Hand-over note after the visit to the educational toy buyer.

They want a robotic arm construction kit, powered by hand alone, for children from eight up. Children build it, move pens and small blocks with it, then take it apart. They will take 100,000 sets a year. Our packed set should cost no more than €16 at the gate.

What it must do:
- Lift 50 g and keep it upright wherever the arm goes.
- Move the fingertips at least 240 mm in and out, and from the table to at least 250 mm above it.
- Turn round without limit.
- Open its claw at least 120 mm at the tips, and hold both grip and pose when the child lets go.
- Take a child no more than ten seconds for any movement, end to end.
- Survive being forced at the end of its travel.
- Never tip at full reach, yet stand inside a 360 mm circle, because desks are shared.
- Weigh no more than 1.2 kg built.

It is built without tools, glue or batteries. No joint may need more than 30 N to push together, and the set must survive 20 rebuilds. It is used indoors and dry, and must pass EN 71-1.

It must fit the construction sets the schools already own: holes at 12.7 mm pitch, layers of 6.35 mm, holes of 4.2 mm with a recess 5.4 mm wide and 1 mm deep at both ends, square shafts of 1/8 inch, and gear teeth of 24 diametral pitch. The buyer wants a bright see-through colour on the base, the controls and some moving pieces, and smoky black for most of the rest.

On our side: we are plastics moulders with a small bench for cutting metal. The toolroom wants moulds that open in one straight line, with side slides only where nothing else works. We have no labour for assembly, so everything is packed loose.

---

**What the load asks of the arm**

The payload is small; the arm's own weight is not. I estimate 0.07 kg for the upper arm, 0.11 kg for the forearm group and 0.09 kg for the claw. With the elbow drive held still, the forearm nearly keeps its angle, so everything beyond the elbow acts as if hung there. With the load and a share of the links that is about 0.34 kg, and 0.34 × 9.81 × 0.2 m gives 0.67 N m at the shoulder.

The grid sets the lengths: 16 pitches (203.2 mm) from shoulder to elbow and 11 (139.7 mm) from elbow to wrist. The shoulder axis is 159 mm above the table.

**Where the elbow's drive sits**

A knob and gears at the elbow would be simplest, but every 50 g there adds 0.1 N m at the shoulder, and the child's hand would have to follow the arm. I keep both knobs on the turret. The elbow's gears turn a 76.2 mm crank, and a drive link runs from it to the forearm's tail, 95 mm behind the elbow.

**Keeping the load upright**

A claw that hangs freely would swing, and would tilt when one jaw touches first. Two parallelograms in series hold it instead. Long links of 203.2 mm run from fixed levers on the turret to a bell crank at the elbow. Front links of 139.7 mm carry that angle on to the wrist.

**Gears that a child can turn in time**

A worm on a 60-tooth gear would hold the shoulder by itself, but its travel of about 120 degrees would take 20 turns. At a turn a second, that misses the ten seconds. Two spur stages, 36/12 and 60/12, give 15:1 and about five turns. The elbow has the same two stages, then 10/60 and 60/12, which makes 12.5:1. Its crank needs about six turns at most.

Spur gears run back, so each knob needs a brake. The arm pulls on the shoulder's knob with 0.67/15 = 0.045 N m. A rubber band stretched over a drum on the knob's shaft should drag about 0.09 N m. Lifting then takes about 0.135 N m, or 3.5 N at each edge of a 39 mm knob.

**Forcing it at the stops**

If a child puts 0.5 N m into a knob at a stop, the next shaft carries 1.5 N m. Its 12-tooth pinion would see 236 N at 6.35 mm radius, about 160 MPa at the tooth root, and would break. So that pinion is a slip gear: it turns freely on its shaft, and a four-armed acetal spring drives it through a notched cup. The shoulder's clicks over at about 0.3 N m, which leaves 47 N and about 32 MPa on a tooth. The elbow's slips at about 0.12 N m, because some of its stops load the levelling links. Its spring is narrower, and white so that the two aren't mixed up.

Going forward, heels on the drive link land on the forearm's last shaft support. Going back, the forearm meets a cross tie in the upper arm.

**A claw that stays shut**

A dial behind the forearm turns a 305 mm steel shaft. A crown gear on the wrist axis passes the motion to an upright worm, which drives a 16-tooth wheel for each jaw. The worm's lead angle is 2.9 degrees. Dry plastic with a friction of 0.15 holds up to 8.5 degrees, so the jaws can't drive it back. Shut to open takes 2.2 turns of the dial.

**Not tipping on a shared desk**

At full reach the fingertips are 370 mm from the turntable's axis. A bare drum of 76 mm radius would tip: arm and load give about 0.07 kg m beyond its edge, against 0.04 at most from drum and turret. Six feet move the tipping line out to at least 133 mm, where it is about 0.05 against 0.07. Struts tie each foot's end to the top of the drum, since a 6.15 mm beam alone would flex. Three legs stand over the lid and three enter windows in the wall.

The turret slides on a raised acetal ring of 41 mm radius. Its centre of mass can lie well ahead of that ring, so a bush with a lip under the fixed plate keeps the deck down.

**One grid, few materials**

At 100,000 sets, everything plastic is injection moulded. Beams and plates are 6.15 mm thick in a 6.35 mm layer, so that neighbours turn freely. A solid deck alone would weigh about 70 g, so the large flat pieces are pocketed down to webs of 1.5 to 2 mm. That also avoids sink marks.

The cost aim keeps acetal for what snaps, slides or meshes. ABS is cheaper and shrinks less, so it makes the beams and plates. Pinions, worm wheels and brake drums are nylon, which runs well dry against acetal. The see-through drum, levelling links, forks, knobs and dial hub are polycarbonate. Collars, brake bands and the dial's tyre are moulded rubber.

Nearly every snap uses one peg shape: two legs 0.9 mm thick that bend 0.47 mm over about 4.3 mm. That is a strain near 3.4% (1.5 × 0.9 × 0.47 / 4.3²), which acetal can take repeatedly and ABS can't. Pegs lie on the parting line with their slots along the pull. Only the leg lug, the wrist yoke and the worm need slides.

**Bought material**

The only bought metal is 3.175 mm square steel bar, for twelve shafts that we saw and deburr. Our bench only cuts, so the nickel plating must be bought in; whether the bench can make 1.2 million shafts a year is still to be worked out. Hubs slide on, and four small crush ribs hold each one. The dial shaft's rear end is chamfered and lies 1 mm inside its rubber collar, away from fingers. There are no cables or hoses.

**Building and taking apart**

1. Pin the feet under the drum floor and stand the three wall segments on it.
2. Fit the window legs, the lid, the upper legs and the turntable.
3. Build the turret from the far side to the near one, slide in both slip gears, and set it on the deck. Outer plates and knobs follow.
4. Build the forearm around its shaft supports, and hang the claw on the wrist.
5. Hang the bell cranks on the upper arm with the two elbow pins half in, lay the forearm between them and push the pins home. Then add the drive link and the levelling links.

Every snap pulls apart again, so a broken piece is replaced alone.

**Check against the brief**

None of the changes asked for in this list is in the model that follows. All must be made before its release.

- 50 g payload: met at the shoulder on the estimated weights; its slip gear carries 0.67/5 = 0.13 N m and clicks over at about 0.3, and the knob holds 0.045 N m against a 0.09 N m brake. What the elbow's slip gear carries at the drive link's worst angle must be worked out before release.
- Load upright: met by the linkage, whose links are as long as the arms they follow, apart from 0.3 mm of play at each link's pivot.
- In and out: met, about 270 mm with the shoulder alone.
- Height: met, table to about 275 mm.
- Endless turning: met; nothing limits it.
- Claw: met, 136 mm at the tips.
- Holding pose and grip: pose to be tested, grip missed when the forearm tilts. On paper the brake has twice the drag it needs and the worm holds the jaws, but tilting the forearm can shift them, as told below. The worm's shaft needs a rubber brake that drags more than the dial's shaft, so that the dial turns instead; how much has to be worked out, and it makes the dial stiffer.
- Ten seconds: met at a turn a second, about six at worst.
- Forced stops: to be tested at the knobs, missed at the claw's dial. The slip torques depend on friction, and the elbow's may range from 0.09 to 0.16 N m. The claw's dial has no slip gear, so forcing it loads the worm and its wheels directly. The dial's hub must drive its shaft through a small slip spring, out of the fingers' grip, that clicks over before a tooth breaks, at a torque to be worked out and tested.
- Tipping: met on estimated masses.
- 360 mm circle: met, 321 mm.
- 1.2 kg: met; 0.95 kg by groups, nearer 1.05 kg when pieces are added up.
- 30 N to join: missed where many pegs close together. I expect about 12 N for a peg and 25 N for a hub on its shaft, both to be tested. Each wall segment has four tenons at an edge. In ribbed sockets, at roughly 20 N each, they would take about 80 N, and the lid's twelve about 240 N. So the tenons are 3 mm square and slide freely in plain sockets of 3.25 mm, as the window legs hold the lid down anyway. But the lid still closes on those legs' six pegs, at about 72 N. The turret's pegs also go into the deck together, unless the child presses them home one by one. Lid, turret and every other piece on more than two pegs, such as the turntable on its six, must go on with no more than two closing at once, or about 24 N; how is still to be worked out.
- No tools, glue or batteries, indoors and dry: met; every join snaps, presses or slides together, hands drive it all, and the steel is plated.
- 20 rebuilds and EN 71-1: to be tested. Whether the open gears can crush a finger must be checked on the model first.
- Grid: met for beams and plates, but missed at the plain 5.4 mm holes of their pivots; whether these may stay plain is a question for the buyer, to be settled before release. The knobs and the crown gear have only their square bores: holes of 3.6 mm in a knob would take no pins, and the crown gear's 2 mm web leaves no room for two recesses of 1 mm. Shaft size and diametral pitch are met, but our teeth have a pressure angle of 25 degrees. We must ask the buyer for that of the schools' gears, and change ours if it differs.
- Colours: met on the drum, the controls and the links; the base's legs and feet are smoky black. Whether the buyer wants those bright too is still to be asked; if so, their material must change colour.
- €16: not costed; moulds, material, machine time, shafts and packing must be added up before release. Straight-pull moulds, ABS beams and loose packing serve it; seventy moulded shapes work against it.

Weak spots, of which the first and the last stay open: when the forearm tilts, the crown gear rolls on its pinions. Either the dial turns by itself, or the jaws shift by 3/16 of the tilt and the child must trim them. The claw hangs on a chain of pegs and could sway about 3 mm at its drive pinion, so a yoke on the wrist's shaft holds that mesh. The turntable bush's rear pins carry a steady pull of about 7 N at full reach, against roughly 25 N to pull them out. Both figures need measuring on the first mouldings, the second after a long pull as well, since acetal creeps.

design.py (build123d, millimetres) builds the pieces and their assembly, and ends with product, the parts list, where each made piece names the folder of its shop programs. Part 1 of 2:

FILE: design.py
"""Hand-powered robotic arm, snapped together from a construction kit."""

from collections import defaultdict
from functools import cache
from math import acos, atan2, cos, degrees, pi, radians, sin, sqrt, tan

from build123d import *


# ---------------------------------------------------------------- sizes
# The grid. Places are counted in pitches along a beam and in layers across it.
P = 12.7
LAYER = 6.35
PLAY = 0.2  # a beam is this much thinner than its layer, so that neighbours turn freely
T = LAYER - PLAY
HALF = 6.1  # from a hole to the beam's edge
HOLE = 4.2
SEAT, SEAT_DEPTH = 5.4, 1.0  # counterbore for a pin's flange or barb
BOSS, RIM, RIB, WEB = 7.8, 1.4, 1.2, 1.5
NOTCH = 0.3
DRAFT = 1
POCKETS = {  # right half of each pocket, from the middle between two holes
    "edge": [(2.45, 0.6), (2.45, 1.9), (5.2, 4.7)],
    "wide": [(2.45, -2.45), (2.45, 1.9), (5.2, 4.7)],
    "cell": [(2.45, 0.6), (2.45, 2.45)],
    "inner": [(2.45, 0.6), (2.45, 4.7)],
    "wedge": [(0.7, 3.1), (2.0, 4.7)],
}
GROOVE_R, GROOVE_W, GROOVE_ARCS = 4.4, 1.05, {"end": 120, "corner": 70}

# Pins and pegs
# A peg's legs are 0.9 thick and bend 0.47 mm. Its barb is steep enough to hold a steady pull, and still lets go when the kit is taken apart.
SHANK, PIVOT_SHANK = 4.1, 3.9
BARB, BARB_WIDTH, BARB_RAMP, SLOT = 5.0, 2.4, 80, 2.3
TIP_SUNK = 0.15  # the tip stays under the beam's face when the flange is pushed home
NIB, NIB_WIDTH = 4.4, 0.8  # keeps a long pin in the first beam until the second is on
FLANGE = 5.1
CAP, CAP_H = 7.2, 1.2
JOURNAL, JOURNAL_HOLE = 5.1, 5.4  # a pivot's hole is wide enough to let the barb through
STANDOFF, FLUTE, FLUTE_WEB = 6.2, 2.2, 1.4
SPACER = 8.2
SLEEVE, SLEEVE_LAYERS = 6.8, 3  # keeps a shaft in its place between the towers

SHAFT, SHAFT_R = 3.175, 0.6
# A hub's square slides on the bar and carries the torque. Four small ribs hold it with about 25 N, and strain the hub by 0.2%.
SHAFT_SOCKET = 3.25
CRUSH_GAP, CRUSH_W, CRUSH_LAND, CRUSH_RAMP = 3.1, 0.4, 1.0, 0.6
COLLAR, COLLAR_SOCKET, COLLAR_FLATS = 9.0, 2.75, 8.0

BRAKE_R, BRAKE_STRETCH, BRAKE_WALL, BRAKE_EYE = 7.5, 0.5, 1.8, 9.0

# The pinion on each idler shaft is a slip gear, which clicks over at a stop: the shoulder's at about 0.3 N m, and the elbow's,
# whose travel ends on the levelling links, at about 0.12 N m.
CUP_R, CUP_WALL, CUP_WEB, CUP_NECK, CUP_NOTCHES = 17.0, 2.3, 1.6, 0.7, 12
BOW_R, BOW, BOW_TAPER, BOW_SPOKE, LIGHT_BOW_W = 16.7, 1.7, 1.0, 3.0, 2.5
BOW_ARC, BOW_END = 2 * 360 / CUP_NOTCHES, 12  # from the spoke to a nose, and on to the arm's end
NOSE_LIFT, NOSE_FLANK, NOSE_TIP, NOSE_PLAY, NOSE_FOOT = 1.0, 30, 0.4, 0.05, 16.3
CLUTCH_DRAFT = 0.55

MODULE = 25.4 / 24
PRESSURE_ANGLE, ADDENDUM, DEDENDUM, BACKLASH = 25, 0.9, 1.2, 0.15
PINION, MIDDLE_GEAR, BIG_GEAR = 12, 36, 60
COUNTER_PINION = 10
GEAR_FACE, GEAR_RIM, GEAR_WEB, GEAR_HUB = 5.0, 1.8, 1.8, 7.6
GEAR_SLOT_R, GEAR_SLOT_W, GEAR_SLOT_ARC = 21.0, 2.0, 36
GATE_WELL, GATE_WELL_DEPTH, GATE_WELL_AT = 2.0, 0.6, 3.25  # keeps the gate's scar under a gear's running face
CROWN, CROWN_INNER, CROWN_OUTER, CROWN_WEB, CROWN_BACKLASH = 36, 18.0, 20.6, 2.0, 0.25
WORM_WHEEL = 16
WORM_LENGTH, WORM_WALL, WORM_WEB, WORM_BACKLASH = 18.6, 2.0, 2.0, 0.3

# Drum and legs
DRUM_R, RING_WEB, RING_RIM = 76, 2.0, 2.0
LID_LAYER = 11
FLOOR_OPENING, LID_OPENING = 50, 36  # from the axis to the hexagon's flats
WALL, WALL_DRAFT, WALL_SEAM = 2.5, 0.75, 0.15
POST_R, POST, POST_ANGLES, WALL_RIB, WALL_RIB_ANGLES = 69.0, 4.2, (-38, -17, 17, 38), 2.0, (-48, 48)
GABLE_H, GABLE_DEPTH, GABLE_ANGLES = 26, 0.5, (2, 19, 54)  # the sunk panels at the wall's foot
TENON, TENON_LENGTH, TENON_DRAFT = 3.0, 5.0, 0.55  # slides freely in its socket; the low legs hold the lid down
WINDOW_W, WINDOW_H = 20, 20
HIGH_LEGS, LOW_LEGS = (60, 180, 300), (0, 120, 240)
HIGH_FOOT_R = 148  # to the leg's lower pivot
LOW_FOOT_R = HIGH_FOOT_R - P
FOOT_PIN_R = HIGH_FOOT_R - 6.5 * P
LUG_REACH, LUG_EYE, LUG_W = 1.5 * P, 11.0, 8.2
BRACKET_L, BRACKET_EAR, BRACKET_EAR_R = 9.0, 2.4, 3.6

# Turntable
DECK_FLATS, DECK_CORNER = 59, 5
BUSH_R, BUSH_LIP, BUSH_BORE_R, BUSH_PLAY = 29, 4, 13, 0.5
SEAT_PIN_R = 52
TABLE_WEB = 1.8  # seat and deck turn a closed face to each other
TRACK_R, TRACK_W, TRACK_H = 41, 3, 0.7  # the deck slides on this ring alone, inside all the pegs
BUSH_PINS = [(x * 1.5 * P, y * 1.5 * LAYER) for x in (-1, 1) for y in (-1, 1)]

# Arm, in pitches; places in the turret count from the shoulder axis
SHOULDER_X, TOWER_FOOT = -3.5, -5
UPPER_ARM, FOREARM, CRANK = 16, 11, 6
TAIL = (7.5, -0.5)  # the drive link's pivot, from the elbow
LINK_STRAIGHT, BRACE = 13, 8
IDLER_AT, KNOB_AT, CRANK_AT = (0, -3), (2, -3), (2.5, 1.5)
COUNTER_AT = (2.5, -1.5)
BRACE_TOPS = {1: (1.5, 0.5), -1: (3, 2)}
CROSS_TIES = (12.5, 7)
SHAFT_SUPPORTS = (2.5, 9.5, 17.5)  # from the wrist
# The heels of the drive link land on the last support before the link reaches the dial or comes into line with the tail.
HEEL, HEEL_R, HEEL_ANGLE = 11, 3, 128  # in mm from the pivot, and from the link's end
UPPER_ARM_ANGLE, FOREARM_ANGLE, JAW_ANGLE = 48, 29, 19
GRIP_ANGLE = -28

# Travel from the pose, from stop to stop. The shoulder alone moves the fingertips 270 in and out; both knobs take them from the table to 275 above it,
# and 100 lower over its edge. Each joint's stops move with the other joint: in all, the shoulder goes back to -75, and the crank from -88 to 86.
SHOULDER_RANGE = [-56.5, 31.5]  # with the crank as drawn
CRANK_RANGE, CRANK_AFTER = [-78, 71.5], -13  # with the shoulder at that angle
DIAL_RANGE = [-205, 575]  # from shut to 136 open, where the jaws' arms meet the bridge
PAYLOAD = 0.05  # kg

# Yellow links, in mm from a pivot
LINK_END_R, LINK_RIM, LINK_WEB = 9, 1.6, 1.8
LONG_LINK_TOP = [(-2.4, 8.7), (31, 17.5), (36, 13.8), (85, 20.5), (89.5, 25)]
LONG_LINK_BOTTOM = [(1.6, -8.9), (32, -3.5), (36.5, 0.3), (85, 5), (89.5, 0.8)]
LONG_LINK_BOW = 1.2
FRONT_LINK_TOP = [(-1.5, 5.9), (53.5, 15.4), (56.5, 12.2), (82, 12.6), (86, 16.6), (141.5, 8.3)]
FRONT_LINK_BOTTOM = [(0.6, -6.1), (53, -1.8), (56.5, 1.6), (82, 0.6), (85, -3.3), (133, -12.4), (139, -11.2), (145.7, -6)]
FRONT_LINK_NOSE, FRONT_LINK_BOW = 8.5, 2.0
FRONT_LINK_TIES = [(3.5, 0.5), (7.5, 0.5)]

# Knobs and dial
KNOB_R, KNOB_RIM, KNOB_RIM_H, KNOB_WEB = 19.5, 2.0, 4.6, 1.8
POINTER, POINTER_W, POINTER_TIP = 23, 14, 3
GRIP_H, GRIP_W, GRIP_END_W, GRIP_POINT, GRIP_WALL, GRIP_CORNER = 17, 9, 5.4, 21.5, 1.9, 6
DIAL_R, DIAL_HUB_R, DIAL_STRETCH, RIDGE = 16, 11, 0.5, 0.6
DIAL_AT, DIAL_SHAFT = 24 * P, 24 * P  # from the wrist; length
DIAL_SHAFT_SUNK = 1  # its rear end lies inside the last collar
SHAFT_END_R, SHAFT_CHAMFER = 1.35, 0.7

# Claw, in pitches from the wrist axis
HANGER_HOLES = (0, 1, 2, 3, 3.5, 4.5, 5.5)
JAW_AT = (1.5, -4)
YOKE_W, YOKE_FLOOR, YOKE_LEAD_IN = 2 * LAYER, 3.0, 0.4  # in mm; the worm's shaft ends under that floor
JAW_ARM, JAW_BEND, JAW_HUB_R, TOE = 2, 75, 8, 11
FORK_W, FORK_TOP, FORK_CROTCH, FORK_LENGTH, PRONG, PRONG_TIP, PRONG_TAPER = 28, 9, 7, 39, 8.2, 4.4, 9
FORK_HOLES = [(k * LAYER, 0) for k in (-1.5, -0.5, 0.5, 1.5)]

# Material and finish of each piece
MADE_OF = {
    ("ABS", "#29282b plastic"): [  # smoky black, which lets a little light through
        "Beam 1x2", "Beam 1x4", "Beam 1x6", "Beam 1x7", "Beam 1x9", "Beam 1x10", "Beam 2x8", "Beam 2x18", "Beam 2x20", "Plate 2x2", "Plate 4x4", "Plate 4x6", "Plate 4x8",
        "Bent beam 30", "Bent beam 60", "Bell beam", "Link head", "Angle beam", "Hanger", "Finger", "Fork bar", "Leg lug", "Turntable bush", "Deck"],
    ("acetal (POM)", "black plastic"): [
        "Corner connector", "Small corner", "Brace bracket", "Foot bracket", "Shaft support", "Cross tie", "Claw bridge", "Spacer", "Sleeve", "Turntable seat", "Jaw arm", "Wrist yoke",
        "Standoff 3", "Standoff 6", "Standoff 51", "Standoff 64", "Pivot standoff"],
    ("acetal (POM)", "white plastic"): ["Pin 1x1", "Pin 1x2", "Pin 2x2", "Pivot pin", "Link pin", "Elbow pin", "Light clutch spring"],
    ("acetal (POM)", "#47494b plastic"): ["Gear 36", "Gear 60", "Arm gear", "Crown gear", "Worm", "Clutch spring"],
    ("PA6", "#343537 plastic"): ["Pinion 10", "Pinion 12", "Clutch pinion", "Worm wheel", "Brake drum"],
    ("PC", "#f9b012 translucent plastic"): ["Drum floor", "Drum wall", "Drum lid"],
    ("PC", "#fbd013 translucent plastic"): ["Long link", "Front link", "Fork", "Knob", "Dial hub"],
    ("rubber", "black rubber"): ["Collar", "Dial tyre", "Brake band"],
    ("steel C45", "nickel"): ["Shaft 32", "Shaft 44", "Shaft 51", "Shaft 64", "Shaft 76", "Shaft 89", "Shaft 102", "Shaft 305"],
}


def polar(length, angle):
    return Vector(length * cos(radians(angle)), length * sin(radians(angle)))


def heading(a, b):
    way = Vector(b) - Vector(a)
    return degrees(atan2(way.Y, way.X))


def meet(a, from_a, b, from_b):
    """The point at these distances from a and b, to the left of the way from a to b."""
    span = (Vector(b) - Vector(a)).length
    return Vector(a) + polar(from_a, heading(a, b) + degrees(acos((from_a**2 + span**2 - from_b**2) / (2 * from_a * span))))


def round_the_drum(legs, *points):
    """Each point, with its mirror image, at each of these legs."""
    return [Vector(r, side * t).rotate(Axis.Z, leg) for leg in legs for r, t in points for side in ((1, -1) if t else (1,))]


def on_deck(x, y):
    return all(Vector(x, y).dot(polar(1, a)) < DECK_FLATS - BOSS / 2 - 0.8 for a in range(0, 360, 60))


# Sizes that follow from those
LEG_FOOT_Z = LAYER + T
LEG_TOP = Vector(0, 2) + polar(6, 150)
HIGH_HINGE_Z = T / 2 + (LID_LAYER + 1) * LAYER
LOW_HINGE_Z = T / 2 + (LID_LAYER - 1.5) * LAYER
HIGH_HINGE_R = HIGH_FOOT_R - sqrt((LEG_TOP.length * P) ** 2 - (HIGH_HINGE_Z - LEG_FOOT_Z) ** 2)
LOW_HINGE_R = LOW_FOOT_R - sqrt((LEG_TOP.length * P) ** 2 - (LOW_HINGE_Z - LEG_FOOT_Z) ** 2)
WALL_HEIGHT = (LID_LAYER - 1) * LAYER - T
POSTS = [polar(POST_R, leg + a) for leg in LOW_LEGS for a in POST_ANGLES]
SEAT_PINS = [polar(SEAT_PIN_R, a) for a in range(30, 360, 60)]
FLOOR_HOLES = round_the_drum(HIGH_LEGS + LOW_LEGS, (FOOT_PIN_R, P / 2), (FOOT_PIN_R - P / 2, 0), (FOOT_PIN_R - P / 2, P))
LID_HOLES = round_the_drum(HIGH_LEGS + LOW_LEGS, (HIGH_HINGE_R - LUG_REACH, 0), (LOW_HINGE_R, 1.5 * LAYER))
LID_HOLES += round_the_drum(HIGH_LEGS, (HIGH_HINGE_R - LUG_REACH, 2.5 * LAYER)) + SEAT_PINS
DECK_COLUMNS, DECK_ROWS = [(i + 0.5) * P for i in range(-5, 5)], [side * (1.5 + 2 * j) * LAYER for side in (1, -1) for j in range(5)]
DECK_HOLES = [(x, y) for x in DECK_COLUMNS for y in DECK_ROWS if on_deck(x, y)]
DECK_LIFT = TRACK_H - PLAY
SHOULDER_Z = T / 2 + (LID_LAYER + 2.5) * LAYER + DECK_LIFT + (0.5 - TOWER_FOOT) * P
CUP_FLOOR = T / 2 + CUP_NECK + CUP_WEB
BRACE_FOOT = meet(BRACE_TOPS[1], BRACE, BRACE_TOPS[-1], BRACE)
BRACE_FOOT = Vector(BRACE_TOPS[1]) + Vector(BRACE_TOPS[-1]) - BRACE_FOOT
BRACE_PEG = Vector(-2 * SHOULDER_X, TOWER_FOOT)
BRACE_TIE = BRACE_FOOT + polar(1, 135)
ELBOW_AT = polar(UPPER_ARM, 180 - UPPER_ARM_ANGLE)
WRIST_AT = ELBOW_AT - polar(FOREARM, FOREARM_ANGLE)
TAIL_AT = ELBOW_AT + Vector(TAIL).rotate(Axis.Z, FOREARM_ANGLE)
CRANK_PIN_AT = meet(TAIL_AT, LINK_STRAIGHT + 4 * cos(radians(30)), CRANK_AT, CRANK)
KNEE = Vector(0, 2)  # the bend of an upright 60 degree beam
REAR_LEVER = KNEE + polar(3, 30) + Vector(2, 0)
FRONT_LEVER = KNEE + polar(2, 150)
CROWN_ROOT = 1.5 * LAYER - MODULE * PINION / 2 - DEDENDUM
LEAD = pi * MODULE
WORM_R = JAW_AT[0] * P - MODULE * WORM_WHEEL / 2
WHEEL_PHASE = 360 / WORM_WHEEL / 4  # a quarter tooth off the bore's flats, so that both jaws close alike
WORM_START = LEAD * (JAW_ANGLE - WHEEL_PHASE) * WORM_WHEEL / 360 % LEAD  # the groove meets a tooth of the wheel


# ---------------------------------------------------------------- features that the pieces share
def drafted(outline, plane, depth, angle=DRAFT):
    """The outline drawn out from a plane, its walls leaning in by the draft."""
    with BuildPart() as body:
        with BuildSketch(plane):
            add(outline)
        extrude(amount=depth)
        ends = body.faces().sort_by(Axis(plane.origin, plane.z_dir))
        draft(ends[1:-1], plane, angle)
    return body.part


def downward(z):
    return Plane((0, 0, z), x_dir=(-1, 0, 0), z_dir=(0, 0, -1))


@cache
def pin_hole():
    with BuildPart() as tool:
        Cylinder(HOLE / 2, T)
        with Locations((0, 0, T / 2), (0, 0, -T / 2)):
            Cylinder(SEAT / 2, 2 * SEAT_DEPTH)
    return tool.part


@cache
def square_bore(size):
    """A square bore for the shaft, with a lead-in at both ends."""
    with BuildPart() as tool:
        with BuildSketch():
            RectangleRounded(size, size, SHAFT_R)
        extrude(amount=T / 2, both=True)
        with BuildSketch(Plane.XY.offset(T / 2 - 0.3)):
            RectangleRounded(size, size, SHAFT_R)
        with BuildSketch(Plane.XY.offset(T / 2)):
            RectangleRounded(size + 0.6, size + 0.6, SHAFT_R + 0.3)
        loft()
        mirror(about=Plane.XY)
    return tool.part


@cache
def shaft_socket():
    """A sliding square bore, with a short crush rib in the middle of each flat."""
    crest, foot = CRUSH_GAP / 2, SHAFT_SOCKET / 2
    with BuildPart() as rib:
        with BuildSketch(Plane.XZ):
            Polygon((crest, -CRUSH_LAND / 2), (foot, -CRUSH_LAND / 2 - CRUSH_RAMP), (foot, CRUSH_LAND / 2 + CRUSH_RAMP), (crest, CRUSH_LAND / 2), align=None)
        extrude(amount=CRUSH_W / 2, both=True)
    with BuildPart() as tool:
        add(square_bore(SHAFT_SOCKET))
        with PolarLocations(0, 4):
            add(rib.part, mode=Mode.SUBTRACT)
    return tool.part


@cache
def pocket(kind):
    """One of the pockets that core a beam out, as it is sunk into the upper face."""
    with BuildSketch() as outline:
        if kind in GROOVE_ARCS:
            SlotArc(CenterArc((0, 0), GROOVE_R, 90 - GROOVE_ARCS[kind] / 2, GROOVE_ARCS[kind]), GROOVE_W)
        else:
            Polygon(*POCKETS[kind], *[(-x, y) for x, y in reversed(POCKETS[kind])], align=None)
    return drafted(outline.sketch, downward(T / 2 + 0.1), (T - WEB) / 2 + 0.1)


def blank(outline, notches=()):
    """The outline, drafted both ways from the parting plane, with its edge notched."""
    with BuildSketch() as edge:
        add(outline)
        if notches:
            with Locations(*[at * Pos(0, NOTCH) for at in notches]):
                RegularPolygon(2 * NOTCH, 4, mode=Mode.SUBTRACT)
    with BuildPart() as body:
        add(drafted(edge.sketch, Plane.XY, T / 2))
        mirror(about=Plane.XY)
    return body.part


def gridded(outline, holes, pockets, notches):
    """A beam or plate with its pin holes, and the same pockets in both faces."""
    with BuildPart() as body:
        add(blank(outline, notches))
        add([Pos(hole) * pin_hole() for hole in holes] + [at * Rot(0, face, 0) * pocket(kind) for kind, at in pockets for face in (0, 180)], mode=Mode.SUBTRACT)
    return body.part


def cells(field, holes, ribs, rim):
    """What lies between a rim, a boss at each hole, and ribs from point to point."""
    with BuildSketch() as cores:
        add(field)
        offset(amount=-rim)
        with Locations(*holes):
            RegularPolygon(BOSS / 2, 8, major_radius=False, rotation=22.5, mode=Mode.SUBTRACT)
        add([Pos((Vector(a) + Vector(b)) / 2) * Rot(0, 0, heading(a, b)) * Face.make_rect((Vector(b) - Vector(a)).length, RIB) for a, b in ribs], mode=Mode.SUBTRACT)
    return [face for face in cores.faces() if face.area > 5]


def ribbed(outline, holes, ribs, notches=(), rim=RIM, web=WEB, field=None):
    """A flat piece of free outline, with its web in the middle and its ribs on both faces."""
    tools = [Solid.extrude(face, (0, 0, T / 2)) for face in cells(field or outline, holes, ribs, rim)]
    with BuildPart() as body:
        add(blank(outline, notches))
        add([Pos(hole) * pin_hole() for hole in holes] + [Pos(0, 0, z) * tool for tool in tools for z in (web / 2, -(web + T) / 2)], mode=Mode.SUBTRACT)
    return body.part


def beam(path, pads=()):
    """A beam one hole wide, through holes given in pitches; pads are faces added to its outline."""
    holes = [Vector(point) * P for point in path]
    spans = list(zip(holes, holes[1:]))
    turns = [0, *[(heading(*b) - heading(*a) + 180) % 360 - 180 for a, b in zip(spans, spans[1:])], 0]
    corners = [holes[0], *[hole for hole, turn in zip(holes, turns) if abs(turn) > 1], holes[-1]]
    pockets = [("end", Pos(a) * Rot(0, 0, heading(b, a) - 90)) for a, b in (holes[:2], holes[:-3:-1])]
    notches = []
    for k, (a, b) in enumerate(spans):
        for side in (1, -1):
            at = Pos((a + b) / 2) * Rot(0, 0, heading(a, b) + 90 - 90 * side)
            bend = max(side * turns[k], side * turns[k + 1])
            if (b - a).length < 0.75 * P:
                pockets.append(("wedge", at))
                continue
            pockets.append(("cell" if bend > 75 else "inner" if bend > 1 else "edge", at))
            if bend < 75:
                notches.append(at * Pos(0, HALF))
    with BuildSketch() as outline:
        for a, b in zip(corners, corners[1:]):
            with Locations((a + b) / 2):
                SlotCenterToCenter((b - a).length, 2 * HALF, heading(a, b))
        for pad in pads:
            add(pad)
    return gridded(outline.sketch, holes, pockets, notches)


def with_pivots(piece, *pivots):
    """The piece, with these holes opened for a pivot pin's journal."""
    with BuildPart() as body:
        add(piece)
        with Locations(*pivots):
            Cylinder(JOURNAL_HOLE / 2, T, mode=Mode.SUBTRACT)
    return body.part


def straight_beam(count, middle_hole=False):
    return beam([(u, 0) for u in sorted([*range(count), *[(count - 1) / 2] * middle_hole])])


def bent_beam(angle, pads=()):
    return beam([(-2, 0), (-1, 0), (0, 0), polar(1, angle), polar(2, angle)], pads)


def plate(long, wide):
    """A plate with a second grid of holes between the rows; its origin is a corner hole."""
    holes = [(i * P, j * P) for i in range(long) for j in range(wide)]
    holes += [((i + 0.5) * P, (j + 0.5) * P) for i in range(long - 1) for j in range(wide - 1)]
    sides = [(Pos((i + 0.5) * P, j * P) * Rot(0, 0, turn), j == last) for i in range(long - 1) for j in range(wide) for turn, last in ((0, wide - 1), (180, 0))]
    ends = [(Pos(i * P, (j + 0.5) * P) * Rot(0, 0, turn), i == last) for i in range(long) for j in range(wide - 1) for turn, last in ((-90, long - 1), (90, 0))]
    pockets = [("edge" if outer else "cell", at) for at, outer in ends]
    pockets += [("wide", at) for at, outer in sides if outer] if wide == 2 else [("edge" if outer else "cell", at) for at, outer in sides]
    pockets += [("corner", Pos(i * (long - 1) * P, j * (wide - 1) * P) * Rot(0, 0, turn)) for i, j, turn in ((0, 0, 135), (1, 0, 225), (1, 1, 315), (0, 1, 45))]
    with BuildSketch() as outline:
        with Locations(((long - 1) * P / 2, (wide - 1) * P / 2)):
            RectangleRounded((long - 1) * P + 2 * HALF, (wide - 1) * P + 2 * HALF, HALF)
    return gridded(outline.sketch, holes, pockets, [at * Pos(0, HALF) for at, outer in sides + ends if outer])


@cache
def peg(layers=1, shank=SHANK):
    """A snap peg along +X from a layer's border: a flange, a solid shank, and in the last layer two legs with a ramped barb."""
    face = layers * LAYER - PLAY / 2
    tip, catch, ramp = face - TIP_SUNK, face - SEAT_DEPTH, (BARB - shank) / 2 / tan(radians(BARB_RAMP))
    with BuildPart() as body:
        with BuildSketch():
            Polygon((-PLAY, 0), (-PLAY, FLANGE / 2), (SEAT_DEPTH, FLANGE / 2), (SEAT_DEPTH, shank / 2), (catch, shank / 2), (catch + ramp, BARB / 2), (tip, shank / 2 - 0.05), (tip, 0), align=None)
        revolve(axis=Axis.X)
        with BuildSketch(Plane.YZ.offset((layers - 1) * LAYER + SEAT_DEPTH + 0.05)):
            Rectangle(SLOT, 2 * BARB)
            with GridLocations(0, BARB_WIDTH + BARB, 1, 2):
                Rectangle(2 * BARB, BARB)
        extrude(amount=LAYER, mode=Mode.SUBTRACT)
        for k in range(1, layers):
            nib = [(0, shank / 2 - 0.1), (0.05, NIB / 2), (0.2, NIB / 2), (SEAT_DEPTH, shank / 2 - 0.1)]
            with BuildSketch(Plane((catch - k * LAYER, 0, 0))):
                Polygon(*[(x, -y) for x, y in nib], *reversed(nib), align=None)
            extrude(amount=NIB_WIDTH / 2, both=True)
    return body.part


def pin(back, front):
    with BuildPart() as body:
        add(peg(front))
        add(peg(back), rotation=(0, 0, 180))
    return body.part


def standoff(layers, end=None):
    """A fluted rod that fills so many layers, with a peg at each end."""
    length = layers * LAYER - PLAY
    with BuildPart() as body:
        Cylinder(STANDOFF / 2, length, rotation=(0, 90, 0))
        with PolarLocations(layers * LAYER / 2, 2):
            add(end or peg())
        with BuildSketch(Plane.XY.offset(FLUTE_WEB / 2)):
            Rectangle(length - 1.6, FLUTE)
        flute = extrude(amount=STANDOFF / 2, mode=Mode.SUBTRACT)
        mirror(flute, Plane.XY, mode=Mode.SUBTRACT)
    return body.part


def tie(layers, wide, holes):
    """A flat connector that spans so many layers between two beams, with two pegs at each end."""
    x, y = (layers * LAYER - PLAY) / 2, (wide - 1) * P / 2 + HALF
    with BuildSketch() as outline:
        RectangleRounded(2 * x, 2 * y, 1)
    ribs = [((-x, v * P), (x, v * P)) for v in (-0.5, 0.5)] + [((u, -y), (u, y)) for u, v in holes if v == 0 and u % P == 0]
    with BuildPart() as body:
        add(ribbed(outline.sketch, holes, ribs))
        with Locations(*[Rot(0, 0, end) * Pos(layers * LAYER / 2, v * P) for end in (0, 180) for v in (-0.5, 0.5)]):
            add(peg())
    return body.part


def hexagon(flats, corner):
    """A hexagon with its flats toward the legs."""
    with BuildSketch() as outline:
        RegularPolygon(flats, 6, major_radius=False, rotation=30)
        fillet(outline.vertices(), corner)
    return outline.sketch


def hexagon_notches():
    return [Rot(0, 0, a) * Pos(k * P, DECK_FLATS) for a in range(30, 360, 60) for k in range(-2, 3)]


def table_plate(holes, ribs, side, field=None):
    """A hexagon of the turntable: ribbed on that side, and closed on the other."""
    outline, mouth = hexagon(DECK_FLATS, DECK_CORNER), Plane((0, 0, side * T / 2), x_dir=(1, 0, 0), z_dir=(0, 0, -side))
    pockets = [drafted(face, mouth, T - TABLE_WEB, WALL_DRAFT) for face in cells(field or outline, holes, ribs, RIM)]
    with BuildPart() as body:
        add(blank(outline, hexagon_notches()))
        add([Pos(hole) * pin_hole() for hole in holes] + pockets, mode=Mode.SUBTRACT)
    return body.part


def tooth_half_angle(teeth, radius):
    """Half the angle that an involute tooth takes up at this radius."""
    pitch, pressure = MODULE * teeth / 2, radians(PRESSURE_ANGLE)
    roll = acos(min(1, pitch * cos(pressure) / radius))
    return degrees((LEAD / 2 - BACKLASH) / (2 * pitch) + tan(pressure) - pressure - tan(roll) + roll)


@cache
def toothed(teeth):
    pitch = MODULE * teeth / 2
    root, tip = pitch - DEDENDUM, pitch + ADDENDUM
    low = max(root, pitch * cos(radians(PRESSURE_ANGLE)))
    left, right = ([polar(r, side * tooth_half_angle(teeth, r)) for r in (root, low, pitch, tip)] for side in (1, -1))
    with BuildLine() as tooth:
        for flank in (left, right):
            ThreePointArc(*flank[1:])
            if low > root:
                Line(*flank[:2])
        Line(right[-1], left[-1])
        Line(left[0], right[0].rotate(Axis.Z, 360 / teeth))
    return Face(Wire([Rot(0, 0, k * 360 / teeth) * edge for k in range(teeth) for edge in tooth.edges()]))


def pinion(teeth, phase=0):
    root = MODULE * teeth / 2 - DEDENDUM
    with BuildPart() as gear:
        with BuildSketch(Plane.XY.offset(-T / 2)):
            add(toothed(teeth), rotation=phase)
        extrude(amount=T)
        if root - GEAR_RIM > GEAR_HUB / 2 + 1:
            with BuildSketch(Plane.XY.offset(GEAR_WEB / 2), Plane.XY.offset(-(GEAR_WEB + T) / 2)):
                Circle(root - GEAR_RIM)
                Circle(GEAR_HUB / 2, mode=Mode.SUBTRACT)
            extrude(amount=T / 2, mode=Mode.SUBTRACT)
        add(shaft_socket(), mode=Mode.SUBTRACT)
    return gear.part


def with_gate_well(gear):
    """The gear, with a well for its gate in the hub's upper face."""
    with BuildPart() as body:
        add(gear)
        with Locations((GATE_WELL_AT, 0, T / 2)):
            Hole(GATE_WELL / 2, GATE_WELL_DEPTH)
    return body.part


def spur_wheel(teeth, bore):
    """Web, hub, pin bosses and rim of a large gear."""
    inside = MODULE * teeth / 2 - DEDENDUM - GEAR_RIM
    holes = [polar(P, a) for a in range(0, 360, 90)] + [polar(P / sqrt(2), a) for a in range(45, 360, 90)]
    holes += [polar(2 * P, a) for a in range(0, 360, 60) if teeth == BIG_GEAR]
    with BuildPart() as gear:
        with BuildSketch(Plane.XZ):
            Rectangle(inside, GEAR_WEB, align=(Align.MIN, Align.CENTER))
            with Locations((inside, 0)):
                Rectangle(GEAR_RIM - 0.3, GEAR_FACE, align=(Align.MIN, Align.CENTER))
        revolve(axis=Axis.Z)
        if teeth == BIG_GEAR:
            with BuildSketch(), PolarLocations(0, 6, start_angle=30):
                SlotArc(CenterArc((0, 0), GEAR_SLOT_R, -GEAR_SLOT_ARC / 2, GEAR_SLOT_ARC), GEAR_SLOT_W)
            extrude(amount=T, both=True, mode=Mode.SUBTRACT)
        with Locations((0, 0), *holes):
            Cylinder(GEAR_HUB / 2, T)
        add([bore, *[Pos(hole) * pin_hole() for hole in holes]], mode=Mode.SUBTRACT)
        with BuildSketch(Plane.XY.offset(-GEAR_FACE / 2)):
            add(toothed(teeth))
            Circle(inside + GEAR_RIM - 0.3, mode=Mode.SUBTRACT)
        extrude(amount=GEAR_FACE)
    return with_gate_well(gear.part)


def drum_ring(opening, holes):
    """The drum's floor or lid: a flat face on top; rims and bosses below it."""
    under, depth = Plane((0, 0, T / 2 - RING_WEB), z_dir=(0, 0, -1), x_dir=(1, 0, 0)), T - RING_WEB
    with BuildPart() as ring:
        with BuildSketch(under):
            Circle(DRUM_R)
        extrude(amount=depth, taper=DRAFT)
        with BuildSketch(under.offset(depth)):
            Circle(DRUM_R - RING_RIM)
        with BuildSketch(under):
            Circle(DRUM_R - RING_RIM - 0.1)
        loft(mode=Mode.SUBTRACT)
        with BuildSketch(under):
            add(hexagon(opening + RING_RIM, 2 + RING_RIM))
        extrude(amount=depth, taper=DRAFT)
        with BuildSketch(Plane.XY.offset(T / 2 - RING_WEB)):
            Circle(DRUM_R)
        extrude(amount=RING_WEB, taper=DRAFT)
        with Locations(*[Pos(hole) * Pos(0, 0, -RING_WEB / 2) for hole in holes + POSTS]):
            Cone(BOSS / 2, BOSS / 2 + 0.1, depth)
        with BuildSketch(Plane.XY.offset(-T / 2)):
            add(hexagon(opening, 2))
        extrude(amount=T, taper=DRAFT, mode=Mode.SUBTRACT)
        add([Pos(hole) * pin_hole() for hole in holes], mode=Mode.SUBTRACT)
        add([Pos(post) * Rot(0, 0, heading((0, 0), post)) * square_bore(SHAFT_SOCKET) for post in POSTS], mode=Mode.SUBTRACT)
    return ring.part


def bowed(a, b, bow):
    return (Vector(a) + Vector(b)) / 2 + Vector(0, bow)


def shaft(length):
    with BuildPart() as bar:
        with BuildSketch():
            RectangleRounded(SHAFT, SHAFT, SHAFT_R)
        extrude(amount=length / 2, both=True)
    return bar.part


# ---------------------------------------------------------------- beams and plates
def make_beam_1x2():
    return straight_beam(2, middle_hole=True)


def make_beam_1x4():
    return straight_beam(4)


def make_beam_1x6():
    return straight_beam(6, middle_hole=True)


def make_beam_1x7():
    return with_pivots(straight_beam(CRANK + 1), (CRANK * P, 0))


def make_beam_1x9():
    return straight_beam(BRACE + 1)


def make_beam_1x10():
    return straight_beam(10)


def make_beam_2x8():
    return plate(8, 2)


def make_beam_2x18():
    return with_pivots(plate(UPPER_ARM + 2, 2), ((UPPER_ARM + 0.5) * P, P / 2))


def make_beam_2x20():
    return with_pivots(plate(20, 2), (Vector(TAIL) + (FOREARM + 0.5, 0.5)) * P)


def make_plate_2x2():
    return plate(2, 2)


def make_plate_4x4():
    return plate(4, 4)


def make_plate_4x6():
    return plate(6, 4)


def make_plate_4x8():
    return plate(8, 4)


def make_bent_beam_30():
    return bent_beam(30)


def make_bent_beam_60():
    return bent_beam(60)


def make_bell_beam():
    """A 60 degree beam that swings on the elbow's pin."""
    return with_pivots(bent_beam(60), (-2 * P, 0))


def make_link_head():
    """A 30 degree beam with a heel at its pivot, which is the linkage's forward stop."""
    eye, toward = polar(2 * P, 30), 210 + HEEL_ANGLE
    with BuildSketch() as heel:
        with Locations(eye + polar(HEEL / 2, toward)):
            SlotCenterToCenter(HEEL, 2 * HEEL_R, toward)
    with BuildPart() as head:
        add(bent_beam(30, [heel.sketch]))
        with BuildSketch(Plane.XY.offset(WEB / 2), Plane.XY.offset(-(WEB + T) / 2)):
            with Locations(eye + polar(HEEL - HEEL_R / 2, toward)):
                SlotCenterToCenter(HEEL_R, 2 * (HEEL_R - RIM), toward)
        extrude(amount=T / 2, mode=Mode.SUBTRACT)
    return head.part


def make_angle_beam():
    return beam([(0, 1), *[(u, 0) for u in range(5)]])


def make_hanger():
    return beam([(-1, 0), *[(0, -v) for v in HANGER_HOLES]])


def make_finger():
    """The fork's bar bears on the square toe, so that the grip can't fold the fork back about its pin."""
    with BuildSketch() as toe:
        with Locations((3 * P + HALF, -LAYER)):
            Rectangle(TOE, LAYER - SEAT / 2, align=(Align.MAX, Align.MIN))
        fillet(toe.vertices().group_by(Axis.X)[-1], 0.5)
    return beam([(u, 0) for u in range(4)], [toe.sketch])


def make_fork_bar():
    return beam([Vector(hole) / P for hole in FORK_HOLES])


def make_jaw_arm():
    knee = Vector(JAW_ARM * P, 0)
    end = knee + polar(P, -JAW_BEND)
    flank = degrees(acos((JAW_HUB_R - HALF) / knee.X))
    with BuildSketch() as outline:
        with BuildLine():
            hub = CenterArc((0, 0), JAW_HUB_R, flank, 360 - 2 * flank)
            nose = CenterArc(knee, HALF, -flank, 2 * flank)
            Line(hub @ 1, nose @ 0)
            Line(nose @ 1, hub @ 0)
        make_face()
        with Locations((knee + end) / 2):
            SlotCenterToCenter(P, 2 * HALF, -JAW_BEND)
    spans = [Pos(P / 2, 0), Pos(knee - Vector(P / 2, 0)), Pos((knee + end) / 2) * Rot(0, 0, -JAW_BEND)]
    pockets = [*zip(("edge", "edge", "edge"), spans), *zip(("edge", "inner", "cell"), [at * Rot(0, 0, 180) for at in spans])]
    with BuildPart() as arm:
        add(gridded(outline.sketch, [(P, 0), knee, end], pockets + [("end", Pos(end) * Rot(0, 0, -JAW_BEND - 90))], []))
        with BuildSketch(Plane.XY.offset(WEB / 2), Plane.XY.offset(-(WEB + T) / 2)):
            SlotArc(CenterArc((0, 0), JAW_HUB_R - 2 * RIM, 105, 150), 2 * RIM)
        extrude(amount=T / 2, mode=Mode.SUBTRACT)
        add(shaft_socket(), mode=Mode.SUBTRACT)
    return arm.part


# ---------------------------------------------------------------- pins and connectors
def make_pin_1x1():
    return pin(1, 1)


def make_pin_1x2():
    return pin(1, 2)


def make_pin_2x2():
    return pin(2, 2)


def pivot(swinging, held):
    """A fluted journal for the layers that swing, and a peg for the layers behind them."""
    with BuildPart() as body:
        Cylinder(JOURNAL / 2, swinging * LAYER - PLAY, rotation=(0, 90, 0), align=(Align.CENTER, Align.CENTER, Align.MIN))
        add(Pos(swinging * LAYER, 0) * peg(held))
        with BuildSketch(Plane.XY.offset(FLUTE_WEB / 2), Plane.XY.offset(-FLUTE_WEB / 2 - JOURNAL)):
            with Locations((swinging * LAYER / 2, 0)):
                Rectangle(swinging * LAYER - PLAY - 2, FLUTE_WEB)
        extrude(amount=JOURNAL, mode=Mode.SUBTRACT)
    return body.part


def make_pivot_pin():
    return pivot(1, 1)


def cap():
    with BuildPart() as head:
        with BuildSketch():
            Polygon((0, 0), (0, CAP / 2), (-CAP_H + 0.3, CAP / 2), (-CAP_H, FLANGE / 2), (-CAP_H, 0), align=None)
        revolve(axis=Axis.X)
    return head.part


def make_link_pin():
    with BuildPart() as body:
        add([cap(), make_pivot_pin()])
    return body.part


def make_elbow_pin():
    """A capped journal for the upper arm and both beams of the bell crank; its peg snaps through the forearm and the plate inside it."""
    with BuildPart() as body:
        add([cap(), pivot(3, 2)])
    return body.part


def make_standoff_3():
    return standoff(0.5)


def make_standoff_6():
    return standoff(1)


def make_standoff_51():
    return standoff(8)


def make_standoff_64():
    return standoff(10)


def make_pivot_standoff():
    return standoff(6, peg(2, PIVOT_SHANK))


def make_spacer():
    with BuildSketch() as outline:
        Circle(SPACER / 2)
    with BuildPart() as body:
        add(blank(outline.sketch))
        add(pin_hole(), mode=Mode.SUBTRACT)
    return body.part


def make_sleeve():
    half = (SLEEVE_LAYERS * LAYER - PLAY) / 2
    lean = half * tan(radians(WALL_DRAFT))
    with BuildPart() as body:
        with BuildSketch(Plane.XZ):
            Polygon((HOLE / 2, 0), (SLEEVE / 2, 0), (SLEEVE / 2 - lean, half), (HOLE / 2 + lean, half), align=None)
            mirror(about=Plane.XZ)
        revolve(axis=Axis.Z)
    return body.part


def make_collar():
    with BuildSketch() as outline:
        Circle(COLLAR / 2)
        Rectangle(2 * COLLAR, COLLAR_FLATS, mode=Mode.INTERSECT)
    with BuildPart() as body:
        add(blank(outline.sketch))
        add(square_bore(COLLAR_SOCKET), mode=Mode.SUBTRACT)
    return body.part


def corner_outline(count, half):
    """Round above its holes, and flat where it stands on the piece that takes its pegs."""
    with BuildSketch() as outline:
        with Locations(((count - 1) * P / 2, -LAYER + PLAY / 2)):
            Rectangle((count - 1) * P + 2 * half, LAYER - PLAY / 2 + half, align=(Align.CENTER, Align.MIN))
        fillet(outline.vertices().group_by(Axis.Y)[-1], half - 0.5)
    return outline.sketch


def make_corner_connector():
    pockets = [("edge", Pos(P / 2, 0) * Rot(0, 0, turn)) for turn in (0, 180)] + [("end", Rot(0, 0, 90)), ("end", Pos(P, 0) * Rot(0, 0, -90))]
    with BuildPart() as body:
        add(gridded(corner_outline(2, HALF), [(0, 0), (P, 0)], pockets, []))
        with Locations((0, -LAYER), (P, -LAYER)):
            add(peg(), rotation=(0, 0, -90))
    return body.part


def make_small_corner():
    with BuildPart() as body:
        add(blank(corner_outline(1, LUG_W / 2)))
        add(pin_hole(), mode=Mode.SUBTRACT)
        with Locations((0, -LAYER)):
            add(peg(), rotation=(0, 0, -90))
    return body.part


def make_brace_bracket():
    eye, rod, sole = (BRACE_FOOT - BRACE_PEG) * P, (BRACE_TIE - BRACE_PEG) * P, -LAYER + PLAY / 2
    with BuildSketch() as outline:
        with BuildLine():
            Polyline(rod + polar(HALF, 180), (rod.X - HALF, sole), (eye.X + HALF, sole), eye + polar(HALF, 0))
            CenterArc(eye, HALF, 0, 45)
            Line(eye + polar(HALF, 45), rod + polar(HALF, 45))
            CenterArc(rod, HALF, 45, 135)
        make_face()
    with BuildPart() as body:
        add(ribbed(outline.sketch, [eye, rod], [(eye, rod), (rod, (rod.X, sole)), (eye, (eye.X, sole))]))
        with Locations((0, -LAYER)):
            add(peg(), rotation=(0, 0, -90))
    return body.part


def make_foot_bracket():
    with BuildPart() as body:
        with BuildSketch(Plane((0, 0, 0), x_dir=(1, 0, 0), z_dir=(0, 0, -1))):
            RectangleRounded(P - PLAY, BRACKET_L, 0.8)
        extrude(amount=T, taper=DRAFT)
        with BuildSketch():
            with GridLocations(P - PLAY - BRACKET_EAR, 0, 2, 1):
                RectangleRounded(BRACKET_EAR, BRACKET_L, 0.8)
        extrude(amount=BRACKET_EAR_R, taper=DRAFT)
        with Locations((0, 0, -T / 2)):
            add(pin_hole(), mode=Mode.SUBTRACT)
        with PolarLocations(LAYER, 2):
            add(peg())
    return body.part


def make_leg_lug():
    with BuildSketch() as outline:
        with Locations((-LUG_REACH, 0)):
            Circle(LUG_W / 2)
        Polygon((-LUG_REACH, -LUG_W / 2), (-LUG_EYE / 2 - 2, -LUG_W / 2), (-HOLE, -T / 2 + 1), (-HOLE, T / 2 - 1), (-LUG_EYE / 2 - 2, LUG_W / 2), (-LUG_REACH, LUG_W / 2), align=None)
    with BuildPart() as body:
        with BuildSketch():
            Polygon((0, -T / 2), (LUG_EYE / 2 - 1, -T / 2), (LUG_EYE / 2, -T / 2 + 1), (LUG_EYE / 2, T / 2 - 1), (LUG_EYE / 2 - 1, T / 2), (0, T / 2), align=None)
        revolve(axis=Axis.Y)
        add(blank(outline.sketch))
        add([Rot(90, 0, 0) * pin_hole(), Pos(-LUG_REACH, 0) * pin_hole()], mode=Mode.SUBTRACT)
        with BuildSketch(Plane.XY.offset(WEB / 2), Plane.XY.offset(-(WEB + T) / 2)):
            with Locations((-(LUG_REACH + RIM) / 2 - 0.5, 0)):
                RectangleRounded(LUG_REACH - LUG_EYE / 2 - LUG_W / 2 - 0.6, LUG_W - 3 * RIM, 1)
        extrude(amount=T / 2, mode=Mode.SUBTRACT)
    return body.part


def make_shaft_support():
    return tie(4, 2, [(0, 0)])


def make_cross_tie():
    return tie(8, 2, [(-P, 0), (0, 0), (P, 0)])


def make_claw_bridge():
    return tie(4, 4, [(-LAYER, 0), (0, 0), (LAYER, 0), (0, -P), (0, P)])


def make_wrist_yoke():
    """It rides on the wrist's shaft, and its boss on -Y takes the top of the worm's shaft, which keeps that shaft's pinion in the crown gear."""
    half, mouth, lean = YOKE_W / 2, -LAYER - T / 2, YOKE_W / 2 * tan(radians(DRAFT))
    with BuildPart() as yoke:
        with BuildSketch(Plane.XZ):
            Polygon((0, 0), (SPACER / 2, 0), (SPACER / 2 - lean, half), (0, half), align=None)
            mirror(about=Plane.XZ)
        revolve(axis=Axis.Z)
        with BuildSketch(Plane.XZ):
            Circle(BOSS / 2)
        extrude(amount=-mouth)
        with BuildSketch(Plane.XZ.offset(YOKE_FLOOR)):
            Circle(HOLE / 2)
        extrude(amount=-mouth, mode=Mode.SUBTRACT)
        Hole(HOLE / 2)
        chamfer([edge for edge in yoke.edges().filter_by(GeomType.CIRCLE) if abs(edge.radius - HOLE / 2) < 0.01 and edge.arc_center.length > LAYER / 2], YOKE_LEAD_IN)
    return yoke.part


# ---------------------------------------------------------------- gears
def make_pinion_10():
    return pinion(COUNTER_PINION)


def make_pinion_12():
    return with_gate_well(pinion(PINION))


def nose(play=0):
    """The outline of a nose of the clutch's spring, on +X."""
    tip, flare = CUP_R + NOSE_LIFT + play, (CUP_R + NOSE_LIFT - NOSE_FOOT) / tan(radians(NOSE_FLANK))
    with BuildSketch() as outline:
        Polygon((NOSE_FOOT + play, -NOSE_TIP / 2 - flare), (tip, -NOSE_TIP / 2), (tip, NOSE_TIP / 2), (NOSE_FOOT + play, NOSE_TIP / 2 + flare), align=None)
    return outline.sketch


def make_clutch_pinion():
    """A pinion that turns freely on its shaft, with a notched cup on +Z for the clutch's spring."""
    back, rim = CUP_FLOOR - CUP_WEB, CUP_FLOOR + (LAYER + T) / 2
    with BuildSketch() as mouth:
        Circle(CUP_R)
        with PolarLocations(0, CUP_NOTCHES):
            add(nose(NOSE_PLAY))
    with BuildPart() as gear:
        with BuildSketch(Plane.XY.offset(-T / 2)):
            add(toothed(PINION))
        extrude(amount=T + CUP_NECK)
        with BuildSketch(Plane.XY.offset(back)):
            Circle(CUP_R + CUP_WALL)
        extrude(amount=rim - back, taper=DRAFT)
        add(drafted(mouth.sketch, Plane.XY.offset(CUP_FLOOR), rim - CUP_FLOOR, -CLUTCH_DRAFT), mode=Mode.SUBTRACT)
        Hole(HOLE / 2)
    return gear.part

def clutch_spring(width):
    """A spoke with two tapered arms at each end, and a nose on each arm. Two arms lead and two trail, so that the clutch slips alike both ways."""
    gap = 90 - BOW_ARC - BOW_END
    with BuildSketch() as hollow:
        for side, mode in ((1, Mode.ADD), (-1, Mode.INTERSECT)):
            with Locations((0, side * BOW_TAPER)):
                Circle(BOW_R - BOW + BOW_TAPER, mode=mode)
    with BuildSketch() as outline:
        Circle(BOW_R)
        add(hollow.sketch, mode=Mode.SUBTRACT)
        with PolarLocations(0, 2):
            Polygon((0, 0), polar(2 * BOW_R, -gap), polar(2 * BOW_R, gap), align=None, mode=Mode.SUBTRACT)
        Rectangle(BOW_SPOKE, 2 * BOW_R - BOW)
        fillet(outline.vertices().filter_by_position(Axis.X, -BOW_SPOKE, BOW_SPOKE), BOW)
        with Locations(*[Rot(0, 0, end + side * BOW_ARC) for end in (90, 270) for side in (1, -1)]):
            add(nose())
    with BuildPart() as spring:
        add(drafted(outline.sketch, Plane.XY, width / 2, CLUTCH_DRAFT))
        mirror(about=Plane.XY)
        Cylinder(GEAR_HUB / 2, T)
        add(shaft_socket(), mode=Mode.SUBTRACT)
    return spring.part


def make_clutch_spring():
    return clutch_spring(T)


def make_light_clutch_spring():
    """The elbow's spring: its arms are narrower, and it is white, so that the two aren't mixed up."""
    return clutch_spring(LIGHT_BOW_W)


def make_worm_wheel():
    """Its hubs fill the room between the jaw's arm and a collar, which take the worm's side push."""
    lean = LAYER / 2 * tan(radians(DRAFT))
    with BuildPart() as wheel:
        add(pinion(WORM_WHEEL, WHEEL_PHASE))
        with BuildSketch(Plane.XZ):
            Polygon((SEAT / 2 - 0.3, T / 2), (GEAR_HUB / 2, T / 2), (GEAR_HUB / 2 - lean, (T + LAYER) / 2), (SEAT / 2 - 0.3 + lean, (T + LAYER) / 2), align=None)
            mirror(about=Plane.XZ)
        revolve(axis=Axis.Z)
    return wheel.part


def make_gear_36():
    return spur_wheel(MIDDLE_GEAR, shaft_socket())


def make_gear_60():
    return spur_wheel(BIG_GEAR, shaft_socket())


def make_arm_gear():
    """A 60-tooth gear that is pinned to the upper arm."""
    return spur_wheel(BIG_GEAR, pin_hole())  # a round bore lets it turn on its shaft


def make_crown_gear():
    """Its teeth point to +Z, toward pinions whose axes lie 1.5 layers above its middle."""
    axis = 1.5 * LAYER
    pitch = MODULE * PINION / 2
    root, tip = CROWN_ROOT, CROWN_ROOT + DEDENDUM + ADDENDUM
    with BuildPart() as tooth:
        for radius in (CROWN_INNER, CROWN_OUTER - 0.2):
            rolling = radius * PINION / CROWN
            slope = tan(acos(pitch * cos(radians(PRESSURE_ANGLE)) / rolling))
            half = pi * radius / CROWN - rolling * radians(tooth_half_angle(PINION, rolling)) - CROWN_BACKLASH / 2
            low, high = (half + (axis - rolling - z) * slope for z in (root, tip))
            with BuildSketch(Plane.YZ.offset(radius)):
                Polygon((-low, root), (low, root), (high, tip), (-high, tip), align=None)
        loft()
    with BuildPart() as gear:
        with BuildSketch(Plane.XZ):
            Polygon((0, -T / 2), (GEAR_HUB / 2, -T / 2), (GEAR_HUB / 2, root - CROWN_WEB), (CROWN_INNER - 0.4, root - CROWN_WEB), (CROWN_INNER - 0.3, -T / 2), (CROWN_OUTER - 0.6, -T / 2),
                    (CROWN_OUTER, root), (GEAR_HUB / 2, root), (GEAR_HUB / 2, T / 2), (0, T / 2), align=None)
        revolve(axis=Axis.Z)
        with PolarLocations(0, CROWN, start_angle=180 / CROWN):
            add(tooth.part)
        add(shaft_socket(), mode=Mode.SUBTRACT)
    return gear.part


def make_worm():
    """Left-handed, so that the dial shuts the claw clockwise; one start, whose lead angle of 3 degrees holds the grip."""
    root, tip, slope = WORM_R - DEDENDUM, WORM_R + ADDENDUM, tan(radians(PRESSURE_ANGLE))
    low, high = (LEAD / 4 + WORM_BACKLASH / 2 + (r - WORM_R) * slope for r in (root, tip + 0.1))
    with BuildPart() as groove:
        with BuildSketch(Plane.XZ):
            Polygon((root, -low), (tip + 0.1, -high), (tip + 0.1, high), (root, low), align=None)
        sweep(path=Edge.make_helix(LEAD, LEAD, WORM_R, lefthand=True), is_frenet=True)
    with BuildPart() as worm:
        with BuildSketch(Plane.XZ):
            Polygon((0, -WORM_LENGTH / 2), (root - 0.2, -WORM_LENGTH / 2), (tip, -WORM_LENGTH / 2 + 2), (tip, WORM_LENGTH / 2 - 2), (root - 0.2, WORM_LENGTH / 2), (0, WORM_LENGTH / 2), align=None)
        revolve(axis=Axis.Z)
        for turn in range(-4, 3):
            add(Pos(0, 0, WORM_START + turn * LEAD) * groove.part, mode=Mode.SUBTRACT)
        with BuildSketch(Plane.XZ):
            for end in (1, -1):
                Polygon((GEAR_HUB / 2, end * WORM_WEB / 2), (root - WORM_WALL, end * WORM_WEB / 2), (root - WORM_WALL + 0.2, end * WORM_LENGTH / 2), (GEAR_HUB / 2 - 0.2, end * WORM_LENGTH / 2), align=None)
        revolve(axis=Axis.Z, mode=Mode.SUBTRACT)
        add(shaft_socket(), mode=Mode.SUBTRACT)
        with BuildSketch(Plane.XY.offset(T / 2)):
            Circle(SEAT / 2 - 0.3)
        relief = extrude(amount=WORM_LENGTH / 2, taper=-DRAFT, mode=Mode.SUBTRACT)
        mirror(relief, Plane.XY, mode=Mode.SUBTRACT)
    return worm.part


# ---------------------------------------------------------------- drum and turntable
def make_drum_floor():
    return drum_ring(FLOOR_OPENING, FLOOR_HOLES)


def make_drum_lid():
    return drum_ring(LID_OPENING, LID_HOLES)


@cache
def gable():
    """A triangular panel that is sunk into the wall's outer face, and open to its foot."""
    foot, (left, peak, right) = -WALL_HEIGHT / 2, GABLE_ANGLES
    skin = [DRUM_R - GABLE_DEPTH + z * tan(radians(WALL_DRAFT)) for z in (foot, 0)]
    with BuildPart() as tool:
        with BuildSketch(Plane.XZ):
            Polygon((skin[0], foot), (DRUM_R + 1, foot), (DRUM_R + 1, 0), (skin[1], 0), align=None)
        revolve(axis=Axis.Z)
        with BuildSketch(Plane.YZ.rotated((0, 0, peak))):
            Polygon(*[(DRUM_R * sin(radians(a - peak)), z) for a, z in ((left, foot), (right, foot), (peak, foot + GABLE_H))], align=None)
        extrude(amount=DRUM_R + 2, mode=Mode.INTERSECT)
    return tool.part


def make_drum_wall():
    """A third of the drum, with the window for a low leg on +X."""
    span, inner = 60 - WALL_SEAM, DRUM_R - WALL
    with BuildSketch() as section:
        with BuildLine():
            outside, inside = (CenterArc((0, 0), r, -span, 2 * span) for r in (DRUM_R, inner))
            Line(outside @ 0, inside @ 0)
            Line(outside @ 1, inside @ 1)
        make_face()
        with Locations(*[Rot(0, 0, a) * Pos(POST_R, 0) for a in POST_ANGLES]):
            Rectangle(POST, POST)
            Rectangle(inner - POST_R + 1, WALL_RIB, align=(Align.MIN, Align.CENTER))
        with Locations(*[Rot(0, 0, a) * Pos(inner, 0) for a in WALL_RIB_ANGLES]):
            Rectangle(2 * WALL - 1, WALL_RIB)
    with BuildSketch() as square:
        RectangleRounded(TENON, TENON, SHAFT_R)
    tenon = drafted(square.sketch, Plane.XY, TENON_LENGTH, TENON_DRAFT)
    with BuildPart() as wall:
        add(drafted(section.sketch, Plane.XY, WALL_HEIGHT / 2, WALL_DRAFT))
        with Locations(*[Rot(0, 0, a) * Pos(POST_R, 0, WALL_HEIGHT / 2) for a in POST_ANGLES]):
            add(tenon)
        mirror(about=Plane.XY)
        with BuildSketch(Plane.YZ.offset(POST_R)):
            top = WALL_HEIGHT / 2
            Polygon((-WINDOW_W / 2, top - WINDOW_H), (WINDOW_W / 2, top - WINDOW_H), (WINDOW_W / 2 + 0.5, top + 1), (-WINDOW_W / 2 - 0.5, top + 1), align=None)
        extrude(amount=DRUM_R - POST_R + 1, mode=Mode.SUBTRACT)
        add([gable(), gable().mirror(Plane.XZ)], mode=Mode.SUBTRACT)
    return wall.part


def make_turntable_seat():
    """The fixed hexagon under the deck, with the track that the deck slides on."""
    with BuildSketch() as field:
        add(hexagon(DECK_FLATS, DECK_CORNER))
        Circle(BUSH_R + BUSH_LIP + BUSH_PLAY, mode=Mode.SUBTRACT)
    with BuildPart() as seat:
        add(table_plate(SEAT_PINS, [(polar(BUSH_R, a), polar(2 * DECK_FLATS, a)) for a in range(0, 360, 15)], -1, field.sketch))
        with BuildSketch(Plane.XZ):
            with Locations((TRACK_R, T / 2)):
                Trapezoid(TRACK_W + 2 * TRACK_H, TRACK_H, 45, align=(Align.CENTER, Align.MIN))
        revolve(axis=Axis.Z)
        Cylinder(BUSH_R + BUSH_PLAY / 2, T, mode=Mode.SUBTRACT)
        Cylinder(BUSH_R + BUSH_LIP + BUSH_PLAY, T, align=(Align.CENTER, Align.CENTER, Align.MAX), mode=Mode.SUBTRACT)  # the step for the bush's lip
    return seat.part


def make_turntable_bush():
    with BuildSketch() as outline:
        Circle(BUSH_R)
    with BuildSketch() as field:
        Circle(BUSH_R - 0.4)
        Circle(BUSH_BORE_R, mode=Mode.SUBTRACT)
    with BuildPart() as bush:
        add(ribbed(outline.sketch, BUSH_PINS, [((0, 0), Vector(hole) * 2) for hole in BUSH_PINS] + [((0, -BUSH_R), (0, BUSH_R))], field=field.sketch))
        with BuildSketch(Plane.XZ):
            Polygon((BUSH_R - 1, -T / 2), (BUSH_R + BUSH_LIP - 0.1, -T / 2), (BUSH_R + BUSH_LIP, -TRACK_H), (BUSH_R - 1, -TRACK_H), align=None)
        revolve(axis=Axis.Z)
        Cylinder(BUSH_BORE_R, T, mode=Mode.SUBTRACT)
    return bush.part


def make_deck():
    """Its rows of holes lie under the layers of the turret, on both sides of the arm's plane."""
    ribs = [((x, -2 * DECK_FLATS), (x, 2 * DECK_FLATS)) for x in DECK_COLUMNS[1:-1]] + [((-DECK_FLATS, y), (DECK_FLATS, y)) for y in [0, *DECK_ROWS] if on_deck(0, y)]
    return table_plate(DECK_HOLES, ribs, 1)


# ---------------------------------------------------------------- yellow pieces, dial and brakes
def make_long_link():
    length, top, bottom = UPPER_ARM * P, LONG_LINK_TOP, LONG_LINK_BOTTOM
    with BuildSketch() as outline:
        with BuildLine():
            ThreePointArc(top[0], (-LINK_END_R, 0), bottom[0])
            for edge in (top, bottom):
                Polyline(*edge[:3])
                ThreePointArc(edge[2], bowed(edge[2], edge[3], LONG_LINK_BOW), edge[3])
                Polyline(*edge[3:], (length / 2, edge[-1][1]))
            mirror(about=Plane.YZ.offset(length / 2))
        make_face()
    holes = [(0, 0), (P / 2, P / 2), (P, 0), (length / 2 - P / 2, P / 2), (length / 2 - P / 2, 1.5 * P)]
    ribs = [((2 * P, -P), (1.5 * P, 2 * P)), (top[2], bottom[2]), (top[3], bottom[3]), (bowed(top[2], bottom[2], 0), bowed(top[3], bottom[3], 0)), (holes[3], (length / 2, P)), (holes[4], (length / 2, P))]
    holes += [(length - x, y) for x, y in holes] + [(length / 2, P)]
    ribs += [[(length - Vector(end).X, Vector(end).Y) for end in rib] for rib in ribs]
    return with_pivots(ribbed(outline.sketch, holes, ribs, rim=LINK_RIM, web=LINK_WEB), (0, 0), (length, 0))


def make_front_link():
    length, top, bottom = FOREARM * P, FRONT_LINK_TOP, FRONT_LINK_BOTTOM
    with BuildSketch() as outline:
        with BuildLine():
            ThreePointArc(top[0], (-HALF, 0), bottom[0])
            for a, b in (top[:2], top[4:]):
                ThreePointArc(a, bowed(a, b, FRONT_LINK_BOW), b)
            Polyline(*top[1:5])
            ThreePointArc(bottom[0], bowed(*bottom[:2], FRONT_LINK_BOW / 2), bottom[1])
            Polyline(*bottom[1:])
            ThreePointArc(bottom[-1], (length + FRONT_LINK_NOSE, 0), top[-1])
        make_face()
    ties = [Vector(tie_at) * P for tie_at in FRONT_LINK_TIES]
    holes = [(0, 0), *ties, (length - P, 0), (length - P / 2, -P / 2), (length, 0)]
    ribs = [((0, 0), ties[0]), ties, (ties[1], top[4]), (ties[1], bottom[4]), (ties[0], top[1]), (ties[0], bottom[1]),
            (ties[1], ties[1] + polar(2 * P, -45)), *[(ties[0], ties[0] + polar(P, a)) for a in (135, -135)],
            *[[Vector(length - u * P, 0) + polar(k * P, 55) for k in (-1.5, 1.5)] for u in (2.2, 1.4)], ((length - 2.2 * P, 0), (length - 1.6 * P, -0.3 * P))]
    return with_pivots(ribbed(outline.sketch, holes, ribs, rim=LINK_RIM, web=LINK_WEB), (length, 0))


def make_fork():
    half, gap = FORK_W / 2, FORK_W / 2 - PRONG
    with BuildSketch() as outline:
        with BuildLine():
            Polyline((0, FORK_TOP), (half, FORK_TOP), (half, -FORK_LENGTH), (half - PRONG_TIP, -FORK_LENGTH), (gap, -FORK_LENGTH + PRONG_TAPER), (gap, -FORK_CROTCH), (0, -FORK_CROTCH))
            mirror(about=Plane.YZ)
        make_face()
        fillet(outline.vertices().filter_by_position(Axis.Y, -FORK_CROTCH - 1, FORK_TOP + 1), 3)
        fillet(outline.vertices().group_by(Axis.Y)[0], 1)
    return ribbed(outline.sketch, FORK_HOLES, [((x, -FORK_CROTCH), (x, FORK_TOP)) for x, _ in FORK_HOLES[1:3]], rim=LINK_RIM, web=LINK_WEB)
